**Product**
A 50 W synchronous servo motor with a holding brake, an absolute encoder and flying leads.

**Who needs it, and why**
Builders of small pick-and-place, dosing and inspection machines. They set motors side by side on short vertical axes, which mustn't drop or lose their position when the power goes.

**Ratings**
- 0.16 Nm continuous at 3000 rpm, 0.48 Nm peak, 5000 rpm at most
- Shaft load: 68 N radial at mid-shaft, 58 N axial
- Brake holds at least 0.3 Nm without power
- Encoder: 17 bits a turn; turns are still counted with the drive off

**Fits onto**
- Bracket: four M3 screws on a 45 mm circle, pilot 30 h7, 3 mm high
- Coupling: plain shaft 8 h6, ending 25 mm from the mounting face
- Drive: 200 V class with a 300 V link, 1.1 A rated, 3.3 A peak; 24 V, 0.3 A for the brake; 5 V, RS-485 and a 3.6 V backup cell for the encoder
- Machine cables: round connectors, shell size 13, 7 ways for power and 9 for signals, which nobody can swap

**Limits**
- Motors side by side at 42 mm pitch
- 115 mm behind the mounting face
- 57 mm high, outlets included, all on one side
- 0.6 kg

**Environment**
- Air up to 40 °C, on an aluminium plate of 100 x 80 x 10 mm
- Winding within class F (155 °C)
- IP54, except at the shaft, which the bracket covers
- Leads get pulled and twisted during fitting

**Business**
- 20,000 a year
- Works cost of €95 at most, tooling included

**Who makes it**
We're a maker of small drives, with our own machining, grinding, winding, moulding and electronics assembly. Regular suppliers do castings, forgings, extrusions, sheet metal, sintering, springs, rubber, gears, magnets and plating.

**Design reasoning**

**What the ratings ask**

0.16 Nm at 3000 rpm (314 rad/s) is 50 W. The 42 mm pitch and the 45 mm bolt circle lead to a 38 mm square frame: the holes lie 15.9 mm out each way, and a 3.4 mm hole still has 1.4 mm of flange outside it.

The shaft load acts 12.5 mm in front of the mounting face. With bearing centres at 6.6 and 74 mm behind it, 68 N becomes 68 x 86.5 / 67.4 = 87 N on the front bearing and 19 N on the rear one. The 8 mm shaft sees 68 N x 10 mm at its step, about 14 MPa, or 56 MPa with a fourfold notch effect, against some 250 MPa for C45 in bending fatigue. Strength is no problem here; room and heat are.

**Motor, brake and encoder in one row**

Everything sits on one shaft: motor in front, brake behind it, encoder last. The main heat source is then nearest the flange, and the encoder is furthest from it.

One long housing would save a joint. But the winding's socket reaches out to the housing's top, so it would need a slot through all the metal behind it. I split the housing 43 mm behind the mounting face instead. Both sockets then slide into slots that open at the joint, and the brake can be built and gauged on its own. A 35.5 mm spigot centres the halves, and four M3 x 45 screws enter the front half by 9 mm.

The cost aim settles how the housings are made. Milled from solid, the front one starts as a 66 cm³ block and loses more than half of it. At 20,000 a year, die casting gives the screw reliefs, grooves and pockets free, and only seats, end faces and holes are machined. Zinc would cast as well, but the housings hold some 45 cm³, and zinc adds about 4 g to each: 180 g more, which breaks the 0.6 kg limit. They are A380 aluminium.

**Torque from an 18 mm rotor**

The rotor is 18 mm across in an 18.6 mm bore, so the gap is 0.3 mm. Over an 18.2 mm stack, rated torque needs a shear in the gap of 0.16 / (2π x 0.009² x 0.0182) = 17 kPa, and peak three times that.

Eight poles and twelve slots put each coil on a single tooth. A distributed winding would cross its neighbours at both ends and need more length; these end turns stand only 3.3 mm beyond the stack. The sheets are one piece, 0.35 mm M270-35A, stamped and interlocked in the die. The coils are needle-wound through open slots.

One neodymium ring is bonded to a core that is part of the C45 shaft. It takes one joint where eight separate magnets would take eight. Its poles are skewed by 15° against cogging.

I estimate 0.167 Nm in the gap at 1.05 A and 0.493 Nm at 3.3 A, less 0.007 Nm for iron and bearings. At 5000 rpm the winding generates about 68 V peak between phases, far below the 300 V link.

**Getting 24 W out**

Hot, the winding loses 3 x 5.5 ohm x 1.05² = 18 W. Iron adds about 1.3 W and the released brake 5 W. Mineral-filled epoxy fills the winding, and the stator is bonded into the housing with a heat-conducting epoxy in a gap of 0.04 mm a side. Curing at 100 °C makes the housing shrink onto the stack, so it doesn't pull away when warm.

**Holding the shaft**

The front bearing, a 6900, is the fixed one. With a 58 N pull and 20 N of preload it carries an equivalent 180 N, and its rating of some 2.7 kN gives 19,000 h at 3000 rpm; its 10 mm bore comes from the shaft stepping up behind the 8 mm end. The outer ring stands 0.25 mm proud of its seat, so a stamped plate with three M2.5 screws clamps it. A collar and a circlip hold the inner ring. The 58 N push therefore runs through the circlip and bearing into the plate, about 19 N a screw.

The rear bearing, a 696, slides in its bore as shaft and housing grow unequally, and a wave washer loads it with 20 N.

**A brake that lets go when hot**

Six springs of 10.8 N press an armature, a friction disc and a fixed plate together. Two faces at a mean radius of 10.8 mm and a friction of 0.3 hold 2 x 65 x 0.0108 x 0.3 = 0.42 Nm.

A brake with one friction face would have no play at a sliding disc, but the same springs would hold only 0.21 Nm. Reaching 0.3 Nm takes 93 N, while the hot coil at 21.6 V and the widest gap pulls an estimated 83 N. Two faces win.

The air gap is 0.12 mm. The disc is held to ±0.02 mm, and armature and spacers to ±0.005 mm each, so the gap stays between 0.09 and 0.15 mm. Hence the ground steel faces and the faced phenolic disc. The plates are stamped DC01; the field cup and the hub are sintered close to shape, again for cost.

**Seventeen bits beside a brake coil**

A magnetic encoder would be cheaper, but it would read its angle in the brake's stray field. I use a reflective optical chip over a glass disc. Lamp and sensor share one side, so a single board does. A steel cup 0.4 mm thick, open towards the brake, keeps outside fields from the turn counter, which is a small magnet with two latches that live on the backup cell. That needs no gear train.

The track's radius is 7.7 mm, so 0.003 mm off centre costs 1.3 arcmin. The disc is therefore centred on the running shaft and then bonded.

**Leads that get pulled**

Both leads leave on top. The power lead enters a moulded cover from the front. Phases and brake end in keyed plugs and earth on a ring lug, so none of the lead's wires is soldered inside. A crimped ferrule, trapped between two ribs, takes pull and twist. The encoder lead leaves the cap's sloping roof through a clamp with a hexagon pocket. A loop of 45 mm lets its plug go in before the cap closes.

Cap, cover and insulators are glass-filled PBT, moulded. Silicone gaskets are squeezed until hard feet meet the housing. Connectors, bearings, ring magnet and code disc are bought. The connectors differ in keys and contact pattern.

**Order of assembly, and what it closes off**

The front bearing and its plate go in first, since neither passes the stator's bore. Then come stator, rotor and circlip, the brake with its housing, the rear bearing, the encoder base, the power lead, the encoder and the cap. Leads and encoder can be reached later. The front bearing sits behind a bonded stator and can't be changed.

**Check against the brief**

- Continuous torque: to be tested; the estimate is 0.160 Nm at 1.05 A, with only the step to 1.1 A in hand.
- Peak torque: to be tested; estimated at 0.486 Nm. If either torque falls short, stack and magnet must grow longer.
- 5000 rpm: met on voltage.
- Shaft loads: met, with 19,000 h in the front bearing and 56 MPa in the shaft, notch included.
- Brake: met by calculation at 0.42 Nm. It has an estimated 0.8° of play either way, which a vertical axis will show; the buyer must be asked, or hub and forks fitted closer.
- Encoder: 17 bits, accuracy and the turn count on the backup cell are to be tested. The board is still drawn bare: chip, latches and RS-485 driver must be added, and the count magnet's grade set for the heat.
- Bracket, shaft and cable interfaces: met, with the 45 mm circle, pilot 30 h7 x 3, shaft 8 h6 x 25, and 7 and 9 ways in shell 13. Drive: the brake takes 24 V / 80 ohm = 0.3 A; the encoder's protocol isn't settled with the buyer yet.
- Pitch: met, 38.1 mm over the label.
- Length: met, 104.5 mm over the cap's screw heads.
- Height: met, about 51.3 mm over the encoder's clamp. Both leads are drawn rising past 57 mm; whether that counts is an open question to the buyer. If it does, the encoder's outlet must point further forward and the power lead run lower.
- Mass: met, 0.53 kg.
- Winding temperature: to be tested; I expect about 129 °C for one motor; a row at 42 mm pitch must be worked out. The encoder board may reach 108 °C, so its parts are of the 125 °C grade. There is no temperature sensor; the drive's overload model must protect the winding.
- IP54: to be tested. The seat for a shaft seal is there but empty.
- Pull and twist on the leads: to be tested.
- Cost: not costed; it must be summed against €95 before release. Cast housings, stamped and sintered brake parts and the one-piece magnet serve it.

design.py (build123d, millimetres) builds the pieces and their assembly, and ends with product, the parts list, where each made piece names the folder of its shop programs. Its other words: bodies: what moves as one, the first standing still; joins: how the copies of a body hold; joints: a tree, each at 0 in the pose drawn; after: joints that move first; stops: copies that meet at the end of a range; springs: their two ends; cables: drawn only; order: each copy with the way it comes from, and how far; show: about six seconds of the product at work; stands: false if it is held, hung or bolted down; mounted: what a wall, door or bench holds; in_place: wound, tied or threaded where it sits; carries: the load of its use; yearly: how many are made in a year; spec: the ratings, loads, sizes and flows of such a product; drives: what moves each axis; tools: tool points with their payload; tolerances: datums, sizes and fits that matter, by piece. Part 1 of 3:

FILE: design.py
"""The motor's own frame: Z along the shaft, 0 at the mounting face and rising to the rear; +Y is the side of the leads."""

from functools import cache
from math import cos, radians, sin, tan

from build123d import *


# ---------------------------------------------------------------- threads and fits
PITCH = {2: 0.4, 2.5: 0.45, 3: 0.5}
CLEARANCE = {2: 2.4, 2.5: 2.9, 3: 3.4}
DRILL_POINT = 118
TAPPING_D, TAPPING_L, TAPPING_PILOT, CLAMP_SCREW_L = 2.2, 6.5, 1.75, 9.5
BEARING_PRESS, BEARING_FLOAT = 0.007, 0.01  # m5 journals; G6 seat of the rear bearing, which slides
SLIP, BOND = 0.02, 0.08  # play of spigots, and of bonded seats
PLUG_GRIP = 0.02
LEAD_IN = 0.3
SPRING_WASHER = (2.3, 4.4, 0.5)
CRIMP_WALL = 0.25  # of the contacts in the plugs under the cover

# ---------------------------------------------------------------- stator housing
FRAME = 38
HALF = FRAME / 2
FLANGE_T, FLANGE_R = 6, 2.6
HOLE_CIRCLE = 45  # mounting face: PCD 45 for M3 screws, pilot 30 h7
CORNERS, HOLE_SINK_D = (45, 135, 225, 315), 4
PILOT_D, PILOT_H, PILOT_CHAMFER = 30, 3, 0.4
RECESS_D, RECESS_DEPTH = 36, 0.3
SEAL_SEAT_D, SEAL_SEAT_Z, SEAL_LEAD = 17, 1, 0.6  # seat of a 9 x 17 x 4 lip seal, empty on this version
CLIP_ROOM_D = 18.4  # DIN 471 asks 17 to fit the circlip
NOTCH_CIRCLE, NOTCH_D, NOTCH_Z, NOTCH_ANGLES = 28, 5.3, 2.6, (90, 210, 330)
LUG_Z, JOINT_Z = 32.7, 43
RELIEF_X, RELIEF_Y, RELIEF_R, SEAT_R = 12.9, 12.5, 3.2, 0.25  # the head of an ISO 4762 M3 lies flat, clear of the fillet
GROOVE_Y, GROOVE_W, GROOVE_DEPTH, GROOVE_END = 10.1, 2.2, 1.2, 40
DIE_DRAFT = 2
FRONT_BEARING, FRONT_BEARING_Z = (10, 22, 6, 13.8), 3.6  # 6900: bore, outside, width, inner ring
COLLAR_Z = FRONT_BEARING_Z + FRONT_BEARING[2]
FRONT_WALL_Z = COLLAR_Z - 0.25  # the narrowest ring that ISO 492 allows still stands proud, and the retainer clamps it
CORING_R, CORING_W, CORING_ARC, CORING_DEPTH = 14.3, 3.6, 70, 6.5  # pockets that keep the front wall thin
CHAMBER_D = 33.6
SPIGOT_D, SPIGOT_H = 35.5, 2  # H7/h6 between the two housings
WINDOW_W, WINDOW_Z = 12.6, 38  # takes the phase socket and the stator's key

# ---------------------------------------------------------------- stator
SLOTS, SHEETS, SHEET_T = 12, 52, 0.35
STATOR_D, STATOR_BORE, STATOR_Z = 35, 18.6, 16.8
STACK = SHEETS * SHEET_T
STATOR_MID, STATOR_END_Z = STATOR_Z + STACK / 2, STATOR_Z + STACK
SLOT_ANGLE = 360 / SLOTS
STATOR_TURN = SLOT_ANGLE / 2  # the stator's pieces are drawn with a tooth on X, and stand with a slot at the top
TOOTH_ANGLES = [k * SLOT_ANGLE for k in range(SLOTS)]
TOOTH_W, SLOT_OPENING, TIP_R, SHOE_R, YOKE_R, SLOT_R = 2.5, 1.6, 9.9, 10.3, 15.2, 0.25
INTERLOCK_R, INTERLOCK_D, INTERLOCK_H, INTERLOCK_GRIP, PEG_R, PEG_HOLE_D = 15.4, 1.2, 0.2, 0.02, 16.1, 1.3
INTERLOCK_ANGLES, PEG_ANGLES = TOOTH_ANGLES[1::2], TOOTH_ANGLES[::4]
INSULATOR_D, INSULATOR_BORE, INSULATOR_T, INSULATOR_H, PEG_D, PEG_L = 34, 19, 1.2, 3, 1.2, 1.4
INSULATOR_GATE_Y = 16.7  # a flat in the rim, which keeps the gate's vestige under the resin's skin
LINER_T, LINER_CUFF_R = 0.13, 9.5
COIL_R, NEEDLE_W = (10.5, 15), 1  # the needle's way stays between neighbouring coils, and fills with resin
COIL_WIRE, COIL_TURNS, COIL_OHMS = 0.28, 66, 0.96
PIN_D, PIN_AT, PIN_IN, PIN_L, WRAP_L = 0.5, (15.9, 1.3), 2, 4.2, 0.6
RING_BOARD_T, RING_BOARD_H, RING_PEG_R, RING_PEG_ANGLES = 1, 3.8, 16.35, (30, 150, 270)
RING_BOARD_Z = STATOR_END_Z + RING_BOARD_H
RING_BOARD_TOP = RING_BOARD_Z + RING_BOARD_T
COIL_HOLE_D, PHASE_HOLE_D, PHASE_PIN_D, PHASE_PITCH, PHASE_PIN_Y = 0.7, 1, 0.8, 3.5, 11.3
PHASE_X = (PHASE_PITCH, 0, -PHASE_PITCH)
PHASE_PADS = {phase: (x, PHASE_PIN_Y) for phase, x in zip("UVW", PHASE_X)}
PHASE_SOCKET, PHASE_PLUG_H, SOCKET_FOOT = (11, 9, 4), 4.6, 0.7
PHASE_SOCKET_Z = RING_BOARD_TOP + SOCKET_FOOT + PHASE_SOCKET[2] / 2
RESIN_Z, RESIN_END_Z, STATOR_KEY_Z, STATOR_KEY_PLAY = 13, RING_BOARD_TOP + 1, 39.2, 0.2
RETAINER_D, RETAINER_BORE, RETAINER_T = 33, 19, 2.5

# ---------------------------------------------------------------- shaft and rotor
SHAFT_D, SHAFT_OUT, SHAFT_CHAMFER = 8, 25, 0.5  # output end 8 h6
CENTRE_D, CENTRE_ANGLE, CENTRE_PILOT_D, CENTRE_PILOT_L = 2.65, 60, 1.25, 2.4  # DIN 332 A 1.25 x 2.65
SEAL_LAND_D, SEAL_LAND_Z, JOURNAL_Z = 9, -2.5, 1.4
CIRCLIP_GROOVE_D, CIRCLIP_GROOVE_W, CIRCLIP_T, CIRCLIP_LUG, CIRCLIP_BACK = 9.6, 1.1, 1, 3.3, 1.8  # DIN 471 for 10
COLLAR_D, NECK_D, HUB_SEAT_D, HUB_FLAT_Y, BRAKE_NECK_D, REAR_NECK_D, STUB_D = 13, 11, 9, 3.85, 7.6, 5.9, 5
STUB_Z, SHAFT_END_Z, FLAT_DEPTH, FLAT_L = 81.5, 88, 0.7, 5
ROTOR_D, CORE_D, MAGNET_L = 18, 14, 20
RIM_D, RIM_T = 15.6, 3  # stops the magnet; it and as much of the core behind the magnet take the balancing cuts
MAGNET_Z = STATOR_MID - MAGNET_L / 2
CORE_END_Z = MAGNET_Z + MAGNET_L + RIM_T

# ---------------------------------------------------------------- brake housing
REAR_Z, BRAKE_CORNER_R = 79, 3.5
PAD_W, PAD_Z, PAD_H = 21, 68, 2.5
ROOM_D, ROOM_DRAFT, REAR_WALL_T = 33.7, 1.1, 3
BOSS_D, SPOKE_W, SPOKE_ANGLES = 20, 7, (30, 150, 270)
KEY_W, KEY_Y, KEY_Z = 4.6, 14.9, 58  # rib that clocks the brake and takes the cover's rear screw
REAR_BEARING, REAR_BEARING_Z = (6, 15, 5, 8.9), 71.5  # 696
PRELOAD_D, PRELOAD_BORE, SHIM_T, WAVE_T, WAVE_GAP, WAVE_FREE = 14.7, 11.8, 0.2, 0.18, 0.9, 1.5
WAVE_Z = REAR_BEARING_Z + REAR_BEARING[2]
SHIM_Z = WAVE_Z + WAVE_GAP
PHASE_NOTCH_Z, BRAKE_SLOT_W, BRAKE_SLOT_Z = 44.9, 5.8, 57.2  # open to the joint, for the two sockets
EARTH_X, EARTH_Z, LUG_T, LOCK_WASHER_T = 6.3, 48, 0.5, 0.4

# ---------------------------------------------------------------- brake
BRAKE_D, BRAKE_SEAT_Z = 32, 70
PLATE_T, PLATE_BORE, DISC_T, ARMATURE_T, ARMATURE_BORE, AIR_GAP = 1.9, 17.4, 2.6, 2.4, 9, 0.12
LINING_BAND, GROUND_BAND = 0.02, 0.005  # plus or minus, on the three thicknesses that set the air gap
DISC_Z = 48
ARMATURE_Z = DISC_Z + DISC_T
CUP_Z = ARMATURE_Z + ARMATURE_T + AIR_GAP
CUP_L = BRAKE_SEAT_Z - CUP_Z
CUP_BORE, POLE_D, COIL_ROOM_D, COIL_ROOM_L, CUP_SPIGOT_H, LEAD_SLOT_W = 9, 15.6, 24.2, 12.4, 1, 4.6
KEYWAY_W, KEYWAY_Y, FORK_PLAY = 5.6, 14.4, 0.15
BRAKE_CIRCLE, CUP_SCREW_CIRCLE, CUP_SCREW_SINK, CUP_SCREW_SINK_D = 28.2, 27.8, 2.6, 4.4
PLATE_HOLE_D = 2.2  # ISO 273 fine for M2, which leaves the spacers a ring to bear on
SPACER_D, SPACER_BORE, SPACER_L = 3.4, 2.1, CUP_Z - DISC_Z
SPRING_ANGLES = range(0, 360, 60)
SPRING_D, SPRING_WIRE, SPRING_COILS, SPRING_FREE, SPRING_POCKET_D, SPRING_POCKET_L = 2.3, 0.4, 13, 11.8, 2.5, 8
SPRING_L = SPRING_POCKET_L + AIR_GAP
DISC_D, LINING_BORE, DISC_RELIEF = 24.2, 19, 0.3
HUB_AF, HUB_D, HUB_L, HUB_PLAY, HUB_CLEAR, HUB_BOND = 12.4, 16.6, 6, 0.1, 0.4, 0.04
HUB_Z = ARMATURE_Z - HUB_CLEAR - HUB_L
SPOOL_WALL, SPOOL_FRONT, SPOOL_L, SPOOL_D, BRAKE_COIL_D, BRAKE_WIRE = 0.85, 1.6, 12, 24, 23.6, 0.14
SPOOL_Z = CUP_Z + COIL_ROOM_L - SPOOL_L
SPOOL_LUG_W, SPOOL_LUG_Y, BRAKE_PIN_D, BRAKE_X, BRAKE_PIN_Y, BRAKE_WRAP_Y = 4.2, 12.8, 0.6, (-1, 1), 9.6, 13.3
BRAKE_PIN_Z = SPOOL_Z + SPOOL_FRONT / 2
BRAKE_SOCKET, BRAKE_PLUG_H = (5, 4.5, 3.2), 3.6
BRAKE_SOCKET_Z = SPOOL_Z + BRAKE_SOCKET[2] / 2

# ---------------------------------------------------------------- encoder
BASE_D, BASE_T, BASE_BORE, BASE_PLAY = 30.2, 2, 7.5, 0.05
BASE_GATE_Y = 14.4  # a flat in the rim, which keeps the gate's vestige off the gasket and the shield
BASE_SPIGOT_H = REAR_Z - SHIM_Z - SHIM_T
BASE_SCREW_R, BASE_SCREW_ANGLES = 12.3, (60, 240)
POST_R, POST_D, POST_ANGLES, REST_D, REST_ANGLES = 12.6, 4.3, (0, 180), 2.6, (125, 290)
TRACK_R = 7.7
CODE_HUB_D, CODE_DISC_Z, CODE_DISC_D, CODE_DISC_BORE, CODE_DISC_T, CODE_HUB_END_Z = 10, 89.2, 20, 8, 0.7, 90.6
CODE_SEAT_D = CODE_DISC_BORE - 0.3  # room to centre the track on the shaft's true axis
COUNT_MAGNET = (6, 2)
SET_SCREW_Z, SET_SCREW_L = 85.3, 3
BOARD_D, BOARD_T, BOARD_Z, BOARD_HOLE_D = 30, 1.2, 92.4, 2.3  # the sensor stands 1.6 over the disc
SOCKET, SOCKET_Y = (9, 4.3, 2.9), 9.5  # on the land pattern of JST SH, 7 ways
SHIELD_D, SHIELD_T, SHIELD_R, SHIELD_PLAY, SHIELD_BITE = 31.2, 0.4, 1.6, 0.4, 0.2
SHIELD_WINDOW_Y, SHIELD_WINDOW_Z, SHIELD_WINDOW_H = 13.8, 94.4, 7

# ---------------------------------------------------------------- encoder cap and cable clamp
CAP_GASKET_T, GASKET_SQUEEZE = 0.5, 0.15
CAP_Z, CAP_END_Z, CAP_WALL = REAR_Z + CAP_GASKET_T, 102, 2
CAP_HALF, CAP_ARM, CAP_SCALLOP_R, CAP_EDGE_R, CAP_DRAFT = 18.8, 11.8, 4, 0.8, 0.7
CAP_SCREW_OUT, CAP_SCREW_ASIDE = 16, 9.3
CAP_SCREWS = [(CAP_SCREW_OUT, -CAP_SCREW_ASIDE), (CAP_SCREW_ASIDE, CAP_SCREW_OUT), (-CAP_SCREW_OUT, CAP_SCREW_ASIDE), (-CAP_SCREW_ASIDE, -CAP_SCREW_OUT)]
CAP_HOLE_D, CAP_CORING_D, CAP_FOOT_ASIDE = 2.8, 2.4, 8
LEDGE_Y, LEDGE_W = 20.4, 0.4
CHIMNEY_W, CHIMNEY_Y = 11.6, 20.2  # room for the lead's cores
ROOF_Y, ROOF_ANGLE, ROOF_REAR_Y, ROOF_REAR_ANGLE = 22.9, 25, 26.5, 32
CLAMP_T, CLAMP_NOSE_ANGLE, OUTLET_AT, CLAMP_SCREW_X = 3, 38, 8.9, 7.3
WELL_D, WELL_DEPTH, WELL_HOLE_D, WELL_CONE = 9.6, 2.2, 6.4, 30
GROMMET_D, GROMMET_SQUEEZE, CLAMP_PILOT_L = 9.2, 0.4, 7.2
ROOF_POCKET_X, ROOF_POCKET_Z, ROOF_POCKET_Y = (5.9, 10.3), (81.8, 94.2), 21.9  # coring under the clamp
CLAMP_BOSS_X, CLAMP_BOSS_Z = 9.4, (85.5, 91.6)
REAR_POCKET, REAR_POCKET_AT = (8, 3.5, 6.3), (4.7, 23.4)  # coring of the ridge, from the rear
BEAD_L = 1.8
SHIELD_Z = CAP_Z + GASKET_SQUEEZE - SHIELD_BITE  # the cap presses its rim into the gasket
SHIELD_L = CAP_END_Z - CAP_WALL - SHIELD_Z
CAP_ROOM_L = CAP_END_Z - CAP_WALL - CAP_Z
CAP_ROOM_D = SHIELD_D + SHIELD_PLAY + 2 * CAP_ROOM_L * tan(radians(CAP_DRAFT))

# ---------------------------------------------------------------- screws: lengths, and how far they enter blind holes
TIE_SCREW_L, RETAINER_SCREW_L, BASE_SCREW_L = 45, 10, 5
CAP_SCREW_L, CUP_SCREW_L, SPACER_SCREW_L = 30, 10, 10
CAP_SCREW_IN = CAP_SCREW_L - (CAP_END_Z - REAR_Z)
CUP_SCREW_IN = CUP_SCREW_L - (REAR_Z - CUP_SCREW_SINK - BRAKE_SEAT_Z)
SPACER_SCREW_IN = SPACER_SCREW_L - PLATE_T - SPACER_L

# ---------------------------------------------------------------- power outlet cover
COVER_GASKET_T, COVER_SQUEEZE = 0.6, 0.2
COVER_Y, COVER_TOP_Y, COVER_TAIL_Y = HALF + COVER_GASKET_T, 31.8, 25.4
COVER_Z, COVER_RIDGE_Z, COVER_WAIST_Z, COVER_END_Z = 21.2, 37.7, 43.5, 66
COVER_HALF, COVER_TOP_HALF, COVER_TAIL_HALF, COVER_WALL, COVER_DRAFT = 12.8, 9.7, 8.2, 1.8, 2
COVER_SCREWS = [(-9.7, 31.8), (9.7, 31.8), (0, 61.5)]  # X, Z
COVER_SEAT_Y, COVER_TAIL_SEAT_Y, COVER_EDGE_R = 23.5, 24.5, 0.9
COVER_NOTCH_W, COVER_TAIL_NOTCH_W, COVER_BOSS_WALL, FOOT_D = 6.2, 5.2, 1.3, 4
OUTLET_Y, OUTLET_W = 25.3, 7.6
GRIP_L, GRIP_TOP_SQUEEZE, GRIP_SIDE_SQUEEZE = 3.6, 0.3, 0.7
GRIP_Z = COVER_Z + COVER_WALL + 0.4
RIB_T, RIB_PLAY, RIB_DRAFT = (1.3, 1.7), 0.1, 0.6  # two ribs trap the lead's ferrule
FERRULE_Z = GRIP_Z + GRIP_L + RIB_T[0] + 3 * RIB_PLAY

# ---------------------------------------------------------------- labels, leads and connectors
LABEL_T = 0.1
WARNING_LABEL, WARNING_LABEL_Z = (33, 12.5), 22.5
NAMEPLATE, NAMEPLATE_Z = (19, 22), 89.7
POWER_LEAD_D, ENCODER_LEAD_D, CORE_WIRE_D, BRAKE_CORE_D, SLEEVE_D = 7, 6, 1.3, 1, 8.2
SLEEVE_Z, SLEEVE_L = -9, 24
LEAD_SQUEEZE, FERRULE_D, FERRULE_T, FERRULE_AF, FERRULE_L, CRIMP_RING_AF, CRIMP_RING_L = 0.2, 9.2, 1, 7.8, 3.2, 7.2, 1.5
SHELL_L, SHELL_D, SHELL_TAIL_D, SHELL_RIB_D, SHELL_THREAD_D, SHELL_THREAD_L = 37, 22.8, 19, 24.6, 19.05, 7  # 3/4-20 UNEF
BAR_Z, BAR_W, BAR_L, BAR_Y, BAR_SCREW_X = 6.3, 6.4, 26, (2, 7), 9.8
BARREL_D, RECEPTACLE_L, COLLAR_AF, COLLAR_RING_D, COLLAR_RING_Z = 20.3, 72.5, 24, 28.6, (58.5, 61.2)
BAYONET_W, BAYONET_DEPTH, BAYONET_RISE, BAYONET_ARC, LABEL_FLAT = 2, 0.9, 5, 100, (5, 0.3, 14)
PLUG_L, PLUG_NOSE_D, RING_Z, RING_D, RING_RIB_D = 66, 16.6, (50, 63), 24.8, 26.6
CONTACT_D, CONTACT_COLLAR_D, CONTACT_Z, CONTACT_L, INSERT_Z = 2.4, 2.9, 44, 21, (42, 58)
# The two connectors differ in keys and in pattern, so that neither mates with the other's cable
KEY_ANGLES, KEYWAY_ANGLES, POWER_CONTACT_R, SIGNAL_CONTACT_R = (90, 230), (90, 190), 4.3, 5


# ================================================================ shared features
def polar(r, angle):
    return r * cos(radians(angle)), r * sin(radians(angle))


def ring_of(r, angles):
    return [polar(r, a) for a in angles]


def lean(depth, angle):
    return depth * tan(radians(angle))


def half_section(*points):
    """The half section of a turned shape, from (diameter, z) pairs."""
    with BuildSketch(Plane.XZ) as section:
        Polygon(*[(d / 2, z) for d, z in points], align=None)
    return section.sketch


def turned(*points):
    with BuildPart() as part:
        revolve(half_section(*points), Axis.Z)
    return part.part


def annulus(bore, outside, length):
    return turned((bore, 0), (outside, 0), (outside, length), (bore, length))


def drilled(d, depth):
    """The room of a drilled hole, from z = 0 down."""
    return turned((0, 0), (d, 0), (d, -depth), (0, -depth - d / 2 / tan(radians(DRILL_POINT / 2))))


def tap_depths(d, engaged):
    """How deep a blind hole is tapped and drilled for a screw that enters so far."""
    return round(engaged + 1.6 * PITCH[d], 1), round(engaged + 3.4 * PITCH[d], 1)


def tapped(d, engaged):
    thread, hole = tap_depths(d, engaged)
    with BuildPart() as room:
        add(drilled(d - PITCH[d], hole))
        Cylinder(d / 2, thread, align=(Align.CENTER, Align.CENTER, Align.MAX))
    return room.part


def wire(d, *points):
    """A length of round wire, bent at each point."""
    with BuildPart() as run:
        with BuildLine() as path:
            FilletPolyline(*points, radius=1.5 * d)
        with BuildSketch(Plane(points[0], z_dir=Vector(points[1]) - Vector(points[0]))):
            Circle(d / 2)
        sweep(path=path.line)
    return run.part


def plug_nose(size, grow=0):
    """The keyed nose of a plug that enters its socket from above; y = 0 is the socket's mouth."""
    width, height, length = size
    with BuildPart() as nose:
        with BuildSketch(level(0)):
            Rectangle(width - 1.4 + grow, length - 1.4 + grow)
            chamfer(vertices().group_by(Axis.Y)[-1], 0.7)
        extrude(amount=-0.6 * height)
    return nose.part


def inner_socket(size, pin, across):
    with BuildPart() as socket:
        Box(*size, align=(Align.CENTER, Align.MAX, Align.CENTER))
        add(plug_nose(size), mode=Mode.SUBTRACT)
        with Locations([(x, 0) for x in across]):
            add(pin, mode=Mode.SUBTRACT)
    return socket.part


def crimp_contact(size, head, pin_d, bore=True):
    """Slides onto the socket's pin; without its bore, it is its cavity in the plug."""
    outside, mouth, end = pin_d + 2 * CRIMP_WALL, -0.6 * size[1], head / 2 + 0.7
    inside = [(0, 0), (pin_d, 0), (pin_d, mouth + 0.4)] if bore else [(0, mouth), (pin_d + 0.2, mouth), (pin_d + 0.2, mouth + 0.4)]
    with BuildPart() as contact:
        with Locations(level(0)):
            add(turned(*inside, (outside, mouth + 0.4), (outside, end), (0, end)))
    return contact.part


def inner_plug(size, head, pin_d, core_d, across):
    """Its cores leave the head toward the front."""
    with BuildPart() as plug:
        add(plug_nose(size, PLUG_GRIP))
        chamfer(plug.edges().group_by(Axis.Y)[0], 0.2)
        Box(size[0] - 0.6, head, size[2], align=(Align.CENTER, Align.MIN, Align.CENTER))
        chamfer(plug.edges().group_by(Axis.Y)[-1], 0.4)
        with Locations([(x, head / 2) for x in across]):
            Cylinder(core_d / 2 + 0.05, size[2], align=(Align.CENTER, Align.CENTER, Align.MAX), mode=Mode.SUBTRACT)
        with Locations([(x, 0) for x in across]):
            add(crimp_contact(size, head, pin_d, bore=False), mode=Mode.SUBTRACT)
    return plug.part


def level(y):
    """A plane across the motor's top, its normal up; sketch x is -X, sketch y is Z."""
    return Plane((0, y, 0), x_dir=(-1, 0, 0), z_dir=(0, 1, 0))


def top_holes(places, d, y):
    """Radial holes from above down to y, at (X, Z)."""
    with BuildPart() as holes:
        with BuildSketch(level(y)):
            with Locations([(-x, z) for x, z in places]):
                Circle(d / 2)
        extrude(amount=FRAME)
    return holes.part


# ================================================================ stator housing
def corner_relief():
    """Room for a mounting screw's head and key. The seat behind the flange is flat; all the draft is on the other sides."""
    with BuildPart() as relief:
        with Locations((RELIEF_X, RELIEF_Y, FLANGE_T)):
            Box(HALF - RELIEF_X + 2, HALF, LUG_Z - FLANGE_T - 0.1, align=Align.MIN)
        draft([relief.faces().sort_by(Axis.Y)[0], relief.faces().sort_by(Axis.Z)[-1]], Plane.YZ.offset(RELIEF_X), -DIE_DRAFT)
        fillet(relief.edges().filter_by(Axis.Z).group_by(Axis.X)[0].sort_by(Axis.Y)[0], RELIEF_R)
        inner = [e for e in relief.edges() if e.bounding_box().size.Z < 1 and e.center().X < HALF + 1 and e.center().Y < RELIEF_Y + HALF - 1]
        fillet([e for e in inner if e.center().Z > FLANGE_T + 1], 0.6)
        fillet([e for e in relief.edges().group_by(Axis.Z)[0] if e.center().X < HALF + 1 and e.center().Y < RELIEF_Y + HALF - 1], SEAT_R)
    return relief.part


def side_groove():
    with BuildPart() as groove:
        with BuildSketch(Plane.YZ.offset(HALF)):
            with Locations((GROOVE_Y, (FLANGE_T + GROOVE_END) / 2)):
                RectangleRounded(GROOVE_W, GROOVE_END - FLANGE_T, 0.6)
        extrude(amount=-GROOVE_DEPTH, taper=6)
        fillet(groove.edges().group_by(Axis.X)[0], 0.4)
    return groove.part


def stator_housing_skin(stock=0):
    """The square body with its reliefs and grooves; stock lengthens both ends."""
    with BuildPart() as flutes:
        add([corner_relief(), side_groove()])
        mirror(about=Plane.XZ)
        mirror(about=Plane.YZ)
    with BuildPart() as skin:
        with BuildSketch(Plane.XY.offset(-stock)):
            RectangleRounded(FRAME, FRAME, FLANGE_R)
        extrude(amount=JOINT_Z + 2 * stock)
        add(flutes.part, mode=Mode.SUBTRACT)
    return skin.part


def pilot_notches():
    reach = 2 * PILOT_H + NOTCH_Z
    with BuildPart() as notches:
        with Locations(ring_of(NOTCH_CIRCLE / 2, NOTCH_ANGLES)):
            add(turned((0, NOTCH_Z), (NOTCH_D, NOTCH_Z), (NOTCH_D + 2 * lean(reach, 2.5), NOTCH_Z - reach), (0, NOTCH_Z - reach)))
    return notches.part


def front_coring():
    with BuildPart() as pockets:
        with BuildSketch(Plane.XY.offset(FRONT_WALL_Z + 1)):
            for angle in NOTCH_ANGLES:
                SlotArc(Edge.make_circle(CORING_R, start_angle=angle + 60 - CORING_ARC / 2, end_angle=angle + 60 + CORING_ARC / 2), CORING_W)
        extrude(amount=-CORING_DEPTH - 1, taper=3.5)
        fillet(pockets.edges().group_by(Axis.Z)[0], 0.8)
    return pockets.part


def top_notch(width, floor_z, mouth_z):
    """A notch in a housing's top, from its floor out through the joint face."""
    with BuildPart() as notch:
        with BuildSketch(Plane.XY.offset(floor_z)):
            with Locations((0, HALF - 1.5)):
                Rectangle(width, 7)
        extrude(amount=mouth_z - floor_z, taper=-DIE_DRAFT)
        fillet([e for e in notch.edges().filter_by(Axis.Y) if abs(e.center().Z - floor_z) < 0.01], 0.8)
    return notch.part


def stator_window():
    return top_notch(WINDOW_W, WINDOW_Z, JOINT_Z + 2)


FRONT_MOUTH = [(SEAL_SEAT_D + 2 * SEAL_LEAD, -PILOT_H), (SEAL_SEAT_D, SEAL_LEAD - PILOT_H), (SEAL_SEAT_D, SEAL_SEAT_Z)]
STATOR_SEAT = [
    (SPIGOT_D + 2 * LEAD_IN, JOINT_Z), (SPIGOT_D, JOINT_Z - LEAD_IN), (SPIGOT_D, JOINT_Z - SPIGOT_H - 0.2), (STATOR_D, JOINT_Z - SPIGOT_H - 0.8),
    (STATOR_D, RESIN_Z), (CHAMBER_D, RESIN_Z), (CHAMBER_D, FRONT_WALL_Z),
    (FRONT_BEARING[1] + 2 * LEAD_IN, FRONT_WALL_Z), (FRONT_BEARING[1], FRONT_WALL_Z - LEAD_IN), (FRONT_BEARING[1], FRONT_BEARING_Z),
    (CLIP_ROOM_D, FRONT_BEARING_Z), (CLIP_ROOM_D, SEAL_SEAT_Z),
]


@cache
def make_stator_housing():
    with BuildPart() as housing:
        add(stator_housing_skin())
        add(annulus(PILOT_D, RECESS_D, RECESS_DEPTH), mode=Mode.SUBTRACT)
        revolve(half_section((0, -PILOT_H), (PILOT_D - 2 * PILOT_CHAMFER, -PILOT_H), (PILOT_D, PILOT_CHAMFER - PILOT_H), (PILOT_D, 0), (0, 0)), Axis.Z)
        revolve(half_section((0, -PILOT_H), *FRONT_MOUTH, *STATOR_SEAT[::-1], (0, JOINT_Z)), Axis.Z, mode=Mode.SUBTRACT)
        add([pilot_notches(), front_coring(), stator_window()], mode=Mode.SUBTRACT)
        with BuildSketch():
            with Locations(ring_of(HOLE_CIRCLE / 2, CORNERS)):
                Circle(CLEARANCE[3] / 2)
            with Locations(ring_of(NOTCH_CIRCLE / 2, NOTCH_ANGLES)):
                Circle(CLEARANCE[2.5] / 2)
        extrude(amount=FRONT_WALL_Z, mode=Mode.SUBTRACT)
        with Locations(ring_of(HOLE_CIRCLE / 2, CORNERS)):
            Cone(HOLE_SINK_D / 2, 0, HOLE_SINK_D / 2, align=(Align.CENTER, Align.CENTER, Align.MIN), mode=Mode.SUBTRACT)
        with BuildSketch(Plane.XY.offset(JOINT_Z)):  # M3 through the lugs
            with Locations(ring_of(HOLE_CIRCLE / 2, CORNERS)):
                Circle(3 / 2)
        extrude(amount=LUG_Z - JOINT_Z - 1, mode=Mode.SUBTRACT)
        add(top_holes(COVER_SCREWS[:2], 2, 12), mode=Mode.SUBTRACT)
    return housing.part


def retainer_outline():
    with BuildSketch() as outline:
        Circle(RETAINER_D / 2)
        Circle(RETAINER_BORE / 2, mode=Mode.SUBTRACT)
    return outline.sketch


def make_bearing_retainer():
    with BuildPart() as retainer:
        extrude(retainer_outline(), RETAINER_T)
        with Locations(ring_of(NOTCH_CIRCLE / 2, NOTCH_ANGLES)):
            Hole(2.5 / 2)
    return retainer.part


# ================================================================ stator
def beside_tooth(r, aside):
    """A point beside a tooth, for a sketch of the slot that lies on X."""
    return Vector(r, -aside).rotate(Axis.Z, SLOT_ANGLE / 2)


def slot_outline(inset=0, mouth_r=STATOR_BORE / 2 - 1):
    """A slot with its opening to the bore, or the room inset inside it."""
    side = [Vector(mouth_r - inset, SLOT_OPENING / 2), Vector(TIP_R, SLOT_OPENING / 2), beside_tooth(SHOE_R, TOOTH_W / 2), beside_tooth(YOKE_R, TOOTH_W / 2)]
    with BuildSketch() as slot:
        Polygon(*[(p.X, -p.Y) for p in side], (YOKE_R / cos(radians(SLOT_ANGLE / 2)), 0), *side[::-1], align=None)
        fillet(slot.vertices().group_by(Axis.X)[-2], SLOT_R)
        if inset:
            offset(amount=-inset, kind=Kind.INTERSECTION)
    return slot.sketch


def slotted_ring(bore, outside):
    with BuildSketch() as ring:
        Circle(outside / 2)
        Circle(bore / 2, mode=Mode.SUBTRACT)
        with PolarLocations(0, SLOTS, SLOT_ANGLE / 2):
            add(slot_outline(), mode=Mode.SUBTRACT)
    return ring.sketch


def make_stator_lamination():
    """One piece with open slots. Six half-sheared pegs lock it into the next sheet."""
    with BuildPart() as sheet:
        extrude(slotted_ring(STATOR_BORE, STATOR_D - BOND), SHEET_T)
        with Locations(ring_of(PEG_R, PEG_ANGLES)):
            Hole(PEG_HOLE_D / 2)
        for z, d, mode in ((SHEET_T, INTERLOCK_D + INTERLOCK_GRIP, Mode.ADD), (0, INTERLOCK_D, Mode.SUBTRACT)):
            with BuildSketch(Plane.XY.offset(z)):
                with Locations(ring_of(INTERLOCK_R, INTERLOCK_ANGLES)):
                    Circle(d / 2)
            extrude(amount=INTERLOCK_H, mode=mode)
    return sheet.part


@cache
def make_slot_liner():
    """Folded into the slot and cuffed into its opening; it runs on through both insulators. z = 0 is the middle of the stack."""
    with BuildPart() as liner:
        with BuildSketch():
            add(slot_outline(mouth_r=LINER_CUFF_R))
            add(slot_outline(LINER_T), mode=Mode.SUBTRACT)
        extrude(amount=STACK / 2 + INSULATOR_T, both=True)
    return liner.part


@cache
def make_front_insulator():
    """Covers the stack's end, which is at z = 0; the end turns lie between its inner and outer walls."""
    with BuildPart() as insulator:
        extrude(slotted_ring(INSULATOR_BORE, INSULATOR_D), INSULATOR_H)
        split(bisect_by=level(-INSULATOR_GATE_Y), keep=Keep.TOP)
        with BuildSketch(Plane.XY.offset(INSULATOR_T)):
            RegularPolygon(YOKE_R, SLOTS, major_radius=False, rotation=SLOT_ANGLE / 2)
            RegularPolygon(COIL_R[0], SLOTS, major_radius=False, rotation=SLOT_ANGLE / 2, mode=Mode.SUBTRACT)
        extrude(amount=INSULATOR_H, mode=Mode.SUBTRACT)
        with Locations(ring_of(PEG_R, PEG_ANGLES)):
            add(turned((0, 0), (PEG_D, 0), (PEG_D, LEAD_IN - PEG_L), (PEG_D - LEAD_IN, -PEG_L), (0, -PEG_L)))
    return insulator.part


def pin_places(turn=0):
    """The start and the finish pin of each coil."""
    return [tuple(Vector(PIN_AT[0], side * PIN_AT[1]).rotate(Axis.Z, angle + turn))[:2] for angle in TOOTH_ANGLES for side in (-1, 1)]


def board_peg():
    return turned((0, 0), (PEG_D, 0), (PEG_D, PEG_L - LEAD_IN), (PEG_D - LEAD_IN, PEG_L), (0, PEG_L))


@cache
def make_rear_insulator():
    """Also holds the terminal pins, and carries the connection board on three rests with pegs."""
    with BuildPart() as insulator:
        add(make_front_insulator())
        with BuildSketch(Plane.XY.offset(INSULATOR_H)):
            with PolarLocations(RING_PEG_R, len(RING_PEG_ANGLES), RING_PEG_ANGLES[0] - STATOR_TURN):
                Rectangle(0.9, 2.6)
                Circle(PEG_D / 2)
        extrude(amount=RING_BOARD_H - INSULATOR_H)
        with Locations([(*polar(RING_PEG_R, angle - STATOR_TURN), RING_BOARD_H) for angle in RING_PEG_ANGLES]):
            add(board_peg())
        with Locations([(x, y, INSULATOR_H) for x, y in pin_places()]):
            Hole((PIN_D + SLIP) / 2, PIN_IN)
        with Locations(ring_of(INTERLOCK_R, INTERLOCK_ANGLES)):  # room for the last sheet's pegs
            Hole(INTERLOCK_D / 2 + 0.1, INTERLOCK_H + 0.05)
    return insulator.part


def make_terminal_pin():
    return turned((0, 0), (PIN_D - 0.2, 0), (PIN_D, 0.2), (PIN_D, PIN_L - 0.3), (PIN_D - 0.3, PIN_L), (0, PIN_L))


COIL_CORE = (TOOTH_W + 2 * LINER_T, STACK + 2 * INSULATOR_T)


def coil_build(r):
    """How thick the winding lies on a tooth, at r from the axis."""
    return lean(r, SLOT_ANGLE / 2) - NEEDLE_W / 2 / cos(radians(SLOT_ANGLE / 2)) - COIL_CORE[0] / 2


@cache
def make_stator_coil():
    """Needle-wound on its tooth, which runs out along X; start and finish are wrapped on their pins. z = 0 is the middle of the stack."""
    wrap_z = STACK / 2 + INSULATOR_H + 0.05
    lead_z = wrap_z + WRAP_L / 2
    with BuildPart() as coil:
        for r in COIL_R:
            with BuildSketch(Plane.YZ.offset(r)):
                RectangleRounded(COIL_CORE[0] + 2 * coil_build(r), COIL_CORE[1] + 2 * coil_build(r), coil_build(r))
        loft()
        Box(2 * YOKE_R, *COIL_CORE, mode=Mode.SUBTRACT)
        for x, y in pin_places()[:2]:
            add(wire(COIL_WIRE, (COIL_R[1] - 1, y, lead_z - 1.2), (COIL_R[1] - 1, y, lead_z), (x - PIN_D / 2 - COIL_WIRE / 2, y, lead_z)))
            with Locations((x, y, wrap_z)):
                add(annulus(PIN_D + SLIP, PIN_D + 2 * COIL_WIRE, WRAP_L))
    return coil.part


def ring_board_outline():
    with BuildSketch() as outline:
        Circle(INSULATOR_D / 2)
        Circle(INSULATOR_BORE / 2, mode=Mode.SUBTRACT)
        with PolarLocations(RING_PEG_R + 1, len(RING_PEG_ANGLES), RING_PEG_ANGLES[0]):
            SlotCenterToCenter(2, PEG_HOLE_D, mode=Mode.SUBTRACT)
    return outline.sketch


def make_connection_board():
    with BuildPart() as board:
        extrude(ring_board_outline(), RING_BOARD_T)
        with Locations(pin_places(STATOR_TURN)):
            Hole(COIL_HOLE_D / 2)
        with Locations(list(PHASE_PADS.values())):
            Hole(PHASE_HOLE_D / 2)
    return board.part


def make_phase_pin():
    y = PHASE_PIN_Y - HALF
    return wire(PHASE_PIN_D, (0, y, RING_BOARD_Z - 0.4 - PHASE_SOCKET_Z), (0, y, 0), (0, -0.5, 0))


def make_phase_socket():
    """It stands on two feet, so that the resin covers the joints beneath it."""
    with BuildPart() as socket:
        add(inner_socket(PHASE_SOCKET, make_phase_pin(), PHASE_X))
        with BuildSketch(Plane.XY.offset(-PHASE_SOCKET[2] / 2)):
            with Locations([(side * PHASE_PITCH / 2, -PHASE_SOCKET[1]) for side in (-1, 1)]):
                Rectangle(0.8, PHASE_SOCKET[1] / 2, align=(Align.CENTER, Align.MIN))
        extrude(amount=-SOCKET_FOOT)
    return socket.part


def make_phase_contact():
    return crimp_contact(PHASE_SOCKET, PHASE_PLUG_H, PHASE_PIN_D)


def make_phase_plug():
    return inner_plug(PHASE_SOCKET, PHASE_PLUG_H, PHASE_PIN_D, CORE_WIRE_D, PHASE_X)


def make_potting():
    """Cast under vacuum round winding, board and all joints, flush with the stack inside and out. Its nose stops in the housing, and its key clocks the stator."""
    outside = STATOR_D - BOND
    with BuildPart() as resin:
        revolve(half_section(
            (STATOR_BORE, RESIN_Z), (outside - 2 * LEAD_IN, RESIN_Z), (outside, RESIN_Z + 3 * LEAD_IN), (outside, RESIN_END_Z),
            (STATOR_BORE + 2 * LEAD_IN, RESIN_END_Z), (STATOR_BORE, RESIN_END_Z - LEAD_IN)), Axis.Z)
        with Locations((0, HALF - 0.1, STATOR_KEY_Z)):
            Box(WINDOW_W - STATOR_KEY_PLAY, 3, RESIN_END_Z - STATOR_KEY_Z, align=(Align.CENTER, Align.MAX, Align.MIN))
        with Locations(Location((0, 0, STATOR_Z), (0, 0, STATOR_TURN))):
            add(Solid.extrude(slotted_ring(STATOR_BORE - 1, STATOR_D + 1).face(), (0, 0, STACK)), mode=Mode.SUBTRACT)
            add(make_front_insulator(), rotation=(180, 0, 0), mode=Mode.SUBTRACT)
        with Locations(Location((0, 0, STATOR_END_Z), (0, 0, STATOR_TURN))):
            add(make_rear_insulator(), mode=Mode.SUBTRACT)
        with Locations((0, 0, STATOR_MID)):
            with PolarLocations(0, SLOTS):
                add(make_slot_liner(), mode=Mode.SUBTRACT)
            with PolarLocations(0, SLOTS, STATOR_TURN):
                add(make_stator_coil(), mode=Mode.SUBTRACT)
        with Locations([(x, y, STATOR_END_Z + INSULATOR_H - PIN_IN) for x, y in pin_places(STATOR_TURN)]):
            add(make_terminal_pin(), mode=Mode.SUBTRACT)
        extrude(Pos(0, 0, RING_BOARD_Z) * ring_board_outline(), RING_BOARD_T, mode=Mode.SUBTRACT)
        with Locations((0, HALF, PHASE_SOCKET_Z)):
            add(make_phase_socket(), mode=Mode.SUBTRACT)
        with Locations([(x, HALF, PHASE_SOCKET_Z) for x in PHASE_X]):
            add(make_phase_pin(), mode=Mode.SUBTRACT)
    return resin.solids().sort_by(SortBy.VOLUME)[-1]


# ================================================================ shaft and rotor
def shaft_steps(stock=0):
    """(diameter, from, to) of each step; stock is added to those that are ground."""
    return [
        (SHAFT_D + stock, -SHAFT_OUT, SEAL_LAND_Z),
        (SEAL_LAND_D + stock, SEAL_LAND_Z, JOURNAL_Z),
        (FRONT_BEARING[0] + BEARING_PRESS + stock, JOURNAL_Z, COLLAR_Z),
        (COLLAR_D, COLLAR_Z, MAGNET_Z - RIM_T),
        (RIM_D, MAGNET_Z - RIM_T, MAGNET_Z),
        (CORE_D + stock, MAGNET_Z, CORE_END_Z),
        (NECK_D, CORE_END_Z, HUB_Z),
        (HUB_SEAT_D - HUB_BOND + stock, HUB_Z, HUB_Z + HUB_L),
        (BRAKE_NECK_D, HUB_Z + HUB_L, REAR_BEARING_Z),
        (REAR_BEARING[0] + BEARING_PRESS + stock, REAR_BEARING_Z, WAVE_Z + 0.5),
        (REAR_NECK_D, WAVE_Z + 0.5, STUB_Z),
        (STUB_D - SLIP + stock, STUB_Z, SHAFT_END_Z),
    ]


def chamfer_of(step):
    """The lead-in at a step of this much diameter; a small step is all chamfer."""
    return LEAD_IN if step / 2 > LEAD_IN + 0.15 else step / 2


def shaft_profile(stock=0):
    """The steps from front to rear, each with a lead-in at its free end."""
    steps, points = shaft_steps(stock), []
    for k, (d, start, end) in enumerate(steps):
        rise = d - (steps[k - 1][0] if k else 0)
        fall = d - (steps[k + 1][0] if k + 1 < len(steps) else 0)
        lead, tail = SHAFT_CHAMFER if k == 0 else chamfer_of(rise), chamfer_of(fall)
        points += [(d - 2 * lead, start), (d, start + lead)] if rise > 0 else [(d, start)]
        points += [(d, end - tail), (d - 2 * tail, end)] if fall > 0 else [(d, end)]
    return [p for p, before in zip(points, [(0, 0), *points]) if abs(p[0] - before[0]) + abs(p[1] - before[1]) > 1e-6]


def centre_hole():
    with BuildPart() as room:
        add(drilled(CENTRE_PILOT_D, CENTRE_PILOT_L))
        add(turned((0, 0), (CENTRE_D, 0), (0, -CENTRE_D / 2 / tan(radians(CENTRE_ANGLE / 2)))))
    return room.part


def make_shaft():
    """One piece with the rotor's core."""
    with BuildPart() as shaft:
        revolve(half_section((0, -SHAFT_OUT), *shaft_profile(), (0, SHAFT_END_Z)), Axis.Z)
        with Locations((0, 0, SHAFT_END_Z), Location((0, 0, -SHAFT_OUT), (180, 0, 0))):
            add(centre_hole(), mode=Mode.SUBTRACT)
        with Locations((0, 0, FRONT_BEARING_Z - CIRCLIP_GROOVE_W)):
            add(annulus(CIRCLIP_GROOVE_D, COLLAR_D, CIRCLIP_GROOVE_W), mode=Mode.SUBTRACT)
        with Locations((0, HUB_FLAT_Y, HUB_Z)):  # flat that drives the brake's hub
            Box(NECK_D, NECK_D, HUB_L, align=(Align.CENTER, Align.MIN, Align.MIN), mode=Mode.SUBTRACT)
        with Locations((0, STUB_D / 2 - FLAT_DEPTH, SHAFT_END_Z)):  # flat for the encoder's set screw
            Box(STUB_D, STUB_D, FLAT_L, align=(Align.CENTER, Align.MIN, Align.MAX), mode=Mode.SUBTRACT)
    return shaft.part


def make_rotor_magnet():
    with BuildPart() as magnet:
        add(annulus(CORE_D + BOND, ROTOR_D, MAGNET_L))
        chamfer(magnet.edges().filter_by(GeomType.CIRCLE), LEAD_IN)
    return magnet.part


# ================================================================ brake housing
def room_d(z):
    return ROOM_D - 2 * lean(z - JOINT_Z + SPIGOT_H, ROOM_DRAFT)


def brake_housing_skin(stock=0):
    with BuildPart() as skin:
        with BuildSketch(Plane.XY.offset(JOINT_Z - stock)):
            RectangleRounded(FRAME, FRAME, BRAKE_CORNER_R)
        extrude(amount=REAR_Z - JOINT_Z + 2 * stock)
        with BuildSketch(level(HALF)):
            with Locations((0, PAD_Z)):
                Rectangle(PAD_W + 2 * lean(PAD_H, 3), REAR_Z - PAD_Z + 3, align=(Align.CENTER, Align.MIN))
        extrude(amount=PAD_H, taper=3)
        split(bisect_by=Plane.XY.offset(REAR_Z + stock), keep=Keep.BOTTOM)
    return skin.part


def brake_room():
    """The cast inside: the brake's room, and three pockets between the bearing boss and its spokes."""
    mouth, floor = JOINT_Z - SPIGOT_H - 2, REAR_Z - REAR_WALL_T
    with BuildPart() as web:
        with BuildSketch(Plane.XY.offset(BRAKE_SEAT_Z)):
            Circle(BOSS_D / 2)
            with PolarLocations(0, len(SPOKE_ANGLES), SPOKE_ANGLES[0]):
                Rectangle(HALF, SPOKE_W, align=(Align.MIN, Align.CENTER))
            fillet([v for v in vertices() if Vector(v.X, v.Y).length < BOSS_D / 2 + 0.1 and abs(v.Y) > 0.01], 1.5)
        extrude(amount=floor - BRAKE_SEAT_Z + 1, taper=-3.5)
        with Locations((0, 0, floor)):
            Cylinder(FRAME, 1, align=(Align.CENTER, Align.CENTER, Align.MIN))
        fillet([e for e in web.edges() if abs(e.center().Z - floor) < 0.01 and e.length < FRAME], 0.7)
    with BuildPart() as key:
        with BuildSketch(Plane.XY.offset(KEY_Z)):
            with Locations((0, KEY_Y + 0.25)):
                RectangleRounded(KEY_W, 4, 0.6, align=(Align.CENTER, Align.MIN))
        extrude(amount=floor - KEY_Z + 1, taper=-ROOM_DRAFT)
    with BuildPart() as room:
        revolve(half_section((0, mouth), (room_d(mouth), mouth), (room_d(floor), floor), (0, floor)), Axis.Z)
        fillet(room.edges().group_by(Axis.Z)[-1], 1)
        add([web.part, key.part], mode=Mode.SUBTRACT)
    return room.part


SPIGOT = [(SPIGOT_D - SLIP - 2 * LEAD_IN, JOINT_Z - SPIGOT_H), (SPIGOT_D - SLIP, JOINT_Z - SPIGOT_H + LEAD_IN), (SPIGOT_D - SLIP, JOINT_Z)]
REAR_SEAT_D = REAR_BEARING[1] + BEARING_FLOAT
REAR_SEAT = [(REAR_SEAT_D + 2 * LEAD_IN, BRAKE_SEAT_Z), (REAR_SEAT_D, BRAKE_SEAT_Z + LEAD_IN), (REAR_SEAT_D, REAR_Z - LEAD_IN), (REAR_SEAT_D + 2 * LEAD_IN, REAR_Z)]


def socket_notches():
    mouth = JOINT_Z - SPIGOT_H - 2
    with BuildPart() as notches:
        add([top_notch(WINDOW_W, PHASE_NOTCH_Z, mouth), top_notch(BRAKE_SLOT_W, BRAKE_SLOT_Z, mouth)])
    return notches.part


@cache
def make_brake_housing():
    with BuildPart() as housing:
        add(brake_housing_skin())
        revolve(half_section((0, JOINT_Z - SPIGOT_H), *SPIGOT, (0, JOINT_Z)), Axis.Z)
        add([brake_room(), socket_notches()], mode=Mode.SUBTRACT)
        revolve(half_section((0, BRAKE_SEAT_Z), *REAR_SEAT, (0, REAR_Z)), Axis.Z, mode=Mode.SUBTRACT)
        rear = Plane.XY.offset(REAR_Z)
        with Locations(rear):
            with Locations(ring_of(HOLE_CIRCLE / 2, CORNERS)):
                Hole(CLEARANCE[3] / 2)
            with Locations(ring_of(CUP_SCREW_CIRCLE / 2, SPOKE_ANGLES)):
                CounterBoreHole(CLEARANCE[2] / 2, CUP_SCREW_SINK_D / 2, CUP_SCREW_SINK, REAR_Z - BRAKE_SEAT_Z)
            with Locations(ring_of(BASE_SCREW_R, BASE_SCREW_ANGLES)):
                Hole(2 / 2, REAR_WALL_T + 1)
            with Locations(CAP_SCREWS):
                add(tapped(2.5, CAP_SCREW_IN), mode=Mode.SUBTRACT)
        add(top_holes(COVER_SCREWS[2:], 2, 12), mode=Mode.SUBTRACT)
        add(top_holes([(EARTH_X, EARTH_Z)], 2.5, 12), mode=Mode.SUBTRACT)
    return housing.part


# ================================================================ brake
def cup_outline():
    with BuildSketch() as outline:
        Circle(BRAKE_D / 2)
        with Locations((0, KEYWAY_Y)):
            Rectangle(KEYWAY_W, 3, align=(Align.CENTER, Align.MIN), mode=Mode.SUBTRACT)
    return outline.sketch

def coil_room_outline():
    with BuildSketch() as outline:
        Circle(COIL_ROOM_D / 2)
        Rectangle(LEAD_SLOT_W, KEYWAY_Y, align=(Align.CENTER, Align.MIN))
        Circle(POLE_D / 2, mode=Mode.SUBTRACT)
    return outline.sketch


def field_cup_blank(stock=0):
    """As pressed, the pole faces at z = 0; stock stays on them for grinding."""
    with BuildPart() as cup:
        extrude(Pos(0, 0, -stock) * cup_outline(), CUP_L + stock)
        spigot_d, top = REAR_BEARING[1] - 0.06, CUP_L + CUP_SPIGOT_H
        revolve(half_section((0, CUP_L), (spigot_d, CUP_L), (spigot_d, top - LEAD_IN), (spigot_d - 2 * LEAD_IN, top), (0, top)), Axis.Z)
        extrude(Pos(0, 0, -stock) * coil_room_outline(), COIL_ROOM_L + stock, mode=Mode.SUBTRACT)
        Hole(CUP_BORE / 2)
    return cup.part


def make_field_cup():
    with BuildPart() as cup:
        add(field_cup_blank())
        with Locations([Location((x, y, 0), (180, 0, 0)) for x, y in ring_of(BRAKE_CIRCLE / 2, SPOKE_ANGLES)]):
            add(tapped(2, SPACER_SCREW_IN), mode=Mode.SUBTRACT)
        with Locations([(x, y, CUP_L) for x, y in ring_of(CUP_SCREW_CIRCLE / 2, SPOKE_ANGLES)]):
            add(tapped(2, CUP_SCREW_IN), mode=Mode.SUBTRACT)
        with Locations(ring_of(BRAKE_CIRCLE / 2, SPRING_ANGLES)):
            Hole(SPRING_POCKET_D / 2, SPRING_POCKET_L)
    return cup.part


SPOOL_BORE = [(POLE_D + 0.1, 0), (POLE_D + 0.1 + 2 * lean(SPOOL_L, 0.55), SPOOL_L)]
SPOOL_BARREL_D = POLE_D + 0.2 + 2 * SPOOL_WALL
SPOOL_ROOM = (SPOOL_FRONT, SPOOL_L - SPOOL_WALL - 0.1)


def brake_pins(d, z, start, end):
    with BuildPart() as pins:
        with BuildSketch(level(start)):
            with Locations([(x, z) for x in BRAKE_X]):
                Circle(d / 2)
        extrude(amount=end - start)
    return pins.part


def make_brake_bobbin():
    """A lug on its front flange holds the pins of the brake's socket."""
    front, rear = SPOOL_ROOM
    with BuildPart() as spool:
        revolve(half_section(
            (SPOOL_D, 0), (SPOOL_D, front - 0.1), (SPOOL_BARREL_D, front), (SPOOL_BARREL_D, rear), (SPOOL_D, rear + 0.1), (SPOOL_D, SPOOL_L), *SPOOL_BORE[::-1]), Axis.Z)
        with Locations((0, SPOOL_LUG_Y)):
            Box(SPOOL_LUG_W, 2, front - 0.1, align=(Align.CENTER, Align.MAX, Align.MIN))
        add(brake_pins(BRAKE_PIN_D + SLIP, BRAKE_PIN_Z - SPOOL_Z, BRAKE_PIN_Y, SPOOL_LUG_Y), mode=Mode.SUBTRACT)
    return spool.part


def make_brake_coil():
    """Start and finish are wrapped on the socket's pins; z = 0 is the bobbin's front."""
    (front, rear), pin_z = SPOOL_ROOM, BRAKE_PIN_Z - SPOOL_Z
    wrap = (BRAKE_WRAP_Y - WRAP_L / 2, BRAKE_WRAP_Y + WRAP_L / 2)
    with BuildPart() as coil:
        revolve(half_section((SPOOL_BARREL_D, front), (BRAKE_COIL_D, front), (BRAKE_COIL_D, rear), (SPOOL_BARREL_D, rear)), Axis.Z)
        for x in BRAKE_X:
            add(wire(BRAKE_WIRE, (x, BRAKE_COIL_D / 2 - 0.5, front + 0.2), (x, BRAKE_WRAP_Y, front + 0.2), (x, BRAKE_WRAP_Y, pin_z + BRAKE_PIN_D / 2 + 0.05)))
        add(brake_pins(BRAKE_PIN_D + 3 * BRAKE_WIRE, pin_z, *wrap))
        add(brake_pins(BRAKE_PIN_D + SLIP, pin_z, *wrap), mode=Mode.SUBTRACT)
    return coil.part


def make_brake_pin():
    """Cranked, so that the socket clears the armature."""
    z, floor = BRAKE_PIN_Z - BRAKE_SOCKET_Z, -BRAKE_SOCKET[1]
    return wire(BRAKE_PIN_D, (0, BRAKE_PIN_Y - HALF, z), (0, floor + 0.4, z), (0, floor + 1.4, 0), (0, -0.5, 0))


def make_brake_potting():
    """Cast round the coil and its two joints, with the lead slot dammed; it carries the coil's heat into the cup. z = 0 is the bobbin's front."""
    with BuildPart() as resin:
        with BuildSketch():
            add(coil_room_outline())
            Circle(BRAKE_COIL_D / 2, mode=Mode.SUBTRACT)
        extrude(amount=SPOOL_L)
        add(make_brake_bobbin(), mode=Mode.SUBTRACT)
        add(make_brake_coil(), mode=Mode.SUBTRACT)
        add(brake_pins(BRAKE_PIN_D + SLIP, BRAKE_PIN_Z - SPOOL_Z, BRAKE_PIN_Y, KEYWAY_Y), mode=Mode.SUBTRACT)
    return resin.solids().sort_by(SortBy.VOLUME)[-1]


def make_brake_socket():
    return inner_socket(BRAKE_SOCKET, make_brake_pin(), BRAKE_X)


def make_brake_contact():
    return crimp_contact(BRAKE_SOCKET, BRAKE_PLUG_H, BRAKE_PIN_D)


def make_brake_plug():
    return inner_plug(BRAKE_SOCKET, BRAKE_PLUG_H, BRAKE_PIN_D, BRAKE_CORE_D, BRAKE_X)


def make_brake_spring():
    return annulus(SPRING_D - 2 * SPRING_WIRE, SPRING_D, SPRING_L)


def armature_outline():
    with BuildSketch() as outline:
        Circle(BRAKE_D / 2)
        with PolarLocations(BRAKE_CIRCLE / 2 + 2, len(SPOKE_ANGLES), SPOKE_ANGLES[0]):  # forks on the spacers
            SlotCenterToCenter(4, SPACER_D + FORK_PLAY, mode=Mode.SUBTRACT)
        fillet([v for v in outline.vertices() if Vector(v).length > BRAKE_D / 2 - 0.1 and abs(v.Y) > 1], 0.8)
        Circle(ARMATURE_BORE / 2, mode=Mode.SUBTRACT)
    return outline.sketch


def make_armature():
    with BuildPart() as armature:
        extrude(armature_outline(), ARMATURE_T)
    return armature.part


def make_fixed_plate():
    with BuildPart() as plate:
        add(annulus(PLATE_BORE, BRAKE_D, PLATE_T))
        with Locations(ring_of(BRAKE_CIRCLE / 2, SPOKE_ANGLES)):
            Hole(PLATE_HOLE_D / 2)
    return plate.part


def make_brake_spacer():
    return annulus(SPACER_BORE, SPACER_D, SPACER_L)


def hub_outline(play=0):
    with BuildSketch() as outline:
        Circle((HUB_D + play) / 2)
        Rectangle(HUB_AF + play, HUB_AF + play, mode=Mode.INTERSECT)
    return outline.sketch


def friction_blank(stock=0):
    """As pressed; stock stays on the two friction faces."""
    web, step = (DISC_RELIEF, DISC_T - DISC_RELIEF), LINING_BORE - 2 * DISC_RELIEF
    low, high, land = -stock, DISC_T + stock, LINING_BORE + 2 * stock
    with BuildPart() as disc:
        revolve(half_section((0, web[0]), (step, web[0]), (land, low), (DISC_D, low), (DISC_D, high), (land, high), (step, web[1]), (0, web[1])), Axis.Z)
        extrude(hub_outline(HUB_PLAY), DISC_T, mode=Mode.SUBTRACT)
        webs = [face for face in disc.faces().filter_by(Plane.XY) if 0.1 < face.center().Z < DISC_T - 0.1]
        chamfer([edge for face in webs for edge in face.inner_wires()[0].edges()], LEAD_IN)
    return disc.part


def make_friction_disc():
    return friction_blank()


def hub_bore_outline():
    with BuildSketch() as outline:
        Circle(HUB_SEAT_D / 2)
        with Locations((0, HUB_FLAT_Y + HUB_BOND / 2)):
            Rectangle(HUB_SEAT_D, HUB_SEAT_D, align=(Align.CENTER, Align.MIN), mode=Mode.SUBTRACT)
    return outline.sketch


def make_brake_hub():
    """Slips onto the shaft, whose flat drives it; a retaining compound takes up the play."""
    with BuildPart() as hub:
        extrude(hub_outline(), HUB_L)
        extrude(hub_bore_outline(), HUB_L, mode=Mode.SUBTRACT)
        Cone(HUB_SEAT_D / 2 + LEAD_IN, 0, HUB_SEAT_D / 2 + LEAD_IN, align=(Align.CENTER, Align.CENTER, Align.MIN), mode=Mode.SUBTRACT)
    return hub.part


# ================================================================ encoder
def base_passages():
    """Holes of the encoder base that its lower mould half forms."""
    top = BOARD_Z - REAR_Z
    with BuildPart() as holes:
        revolve(half_section((0, -BASE_SPIGOT_H), (PRELOAD_BORE, -BASE_SPIGOT_H), (PRELOAD_BORE - 0.2, 0), (BASE_BORE, 0), (BASE_BORE, BASE_T), (0, BASE_T)), Axis.Z)
        with Locations(ring_of(BASE_SCREW_R, BASE_SCREW_ANGLES)):
            Cylinder(CLEARANCE[2] / 2, BASE_T, align=(Align.CENTER, Align.CENTER, Align.MIN))
        with Locations(ring_of(POST_R, POST_ANGLES)):
            add(turned((0, 0), (2.4, 0), (2.2, top - TAPPING_L), (0, top - TAPPING_L)))
    return holes.part
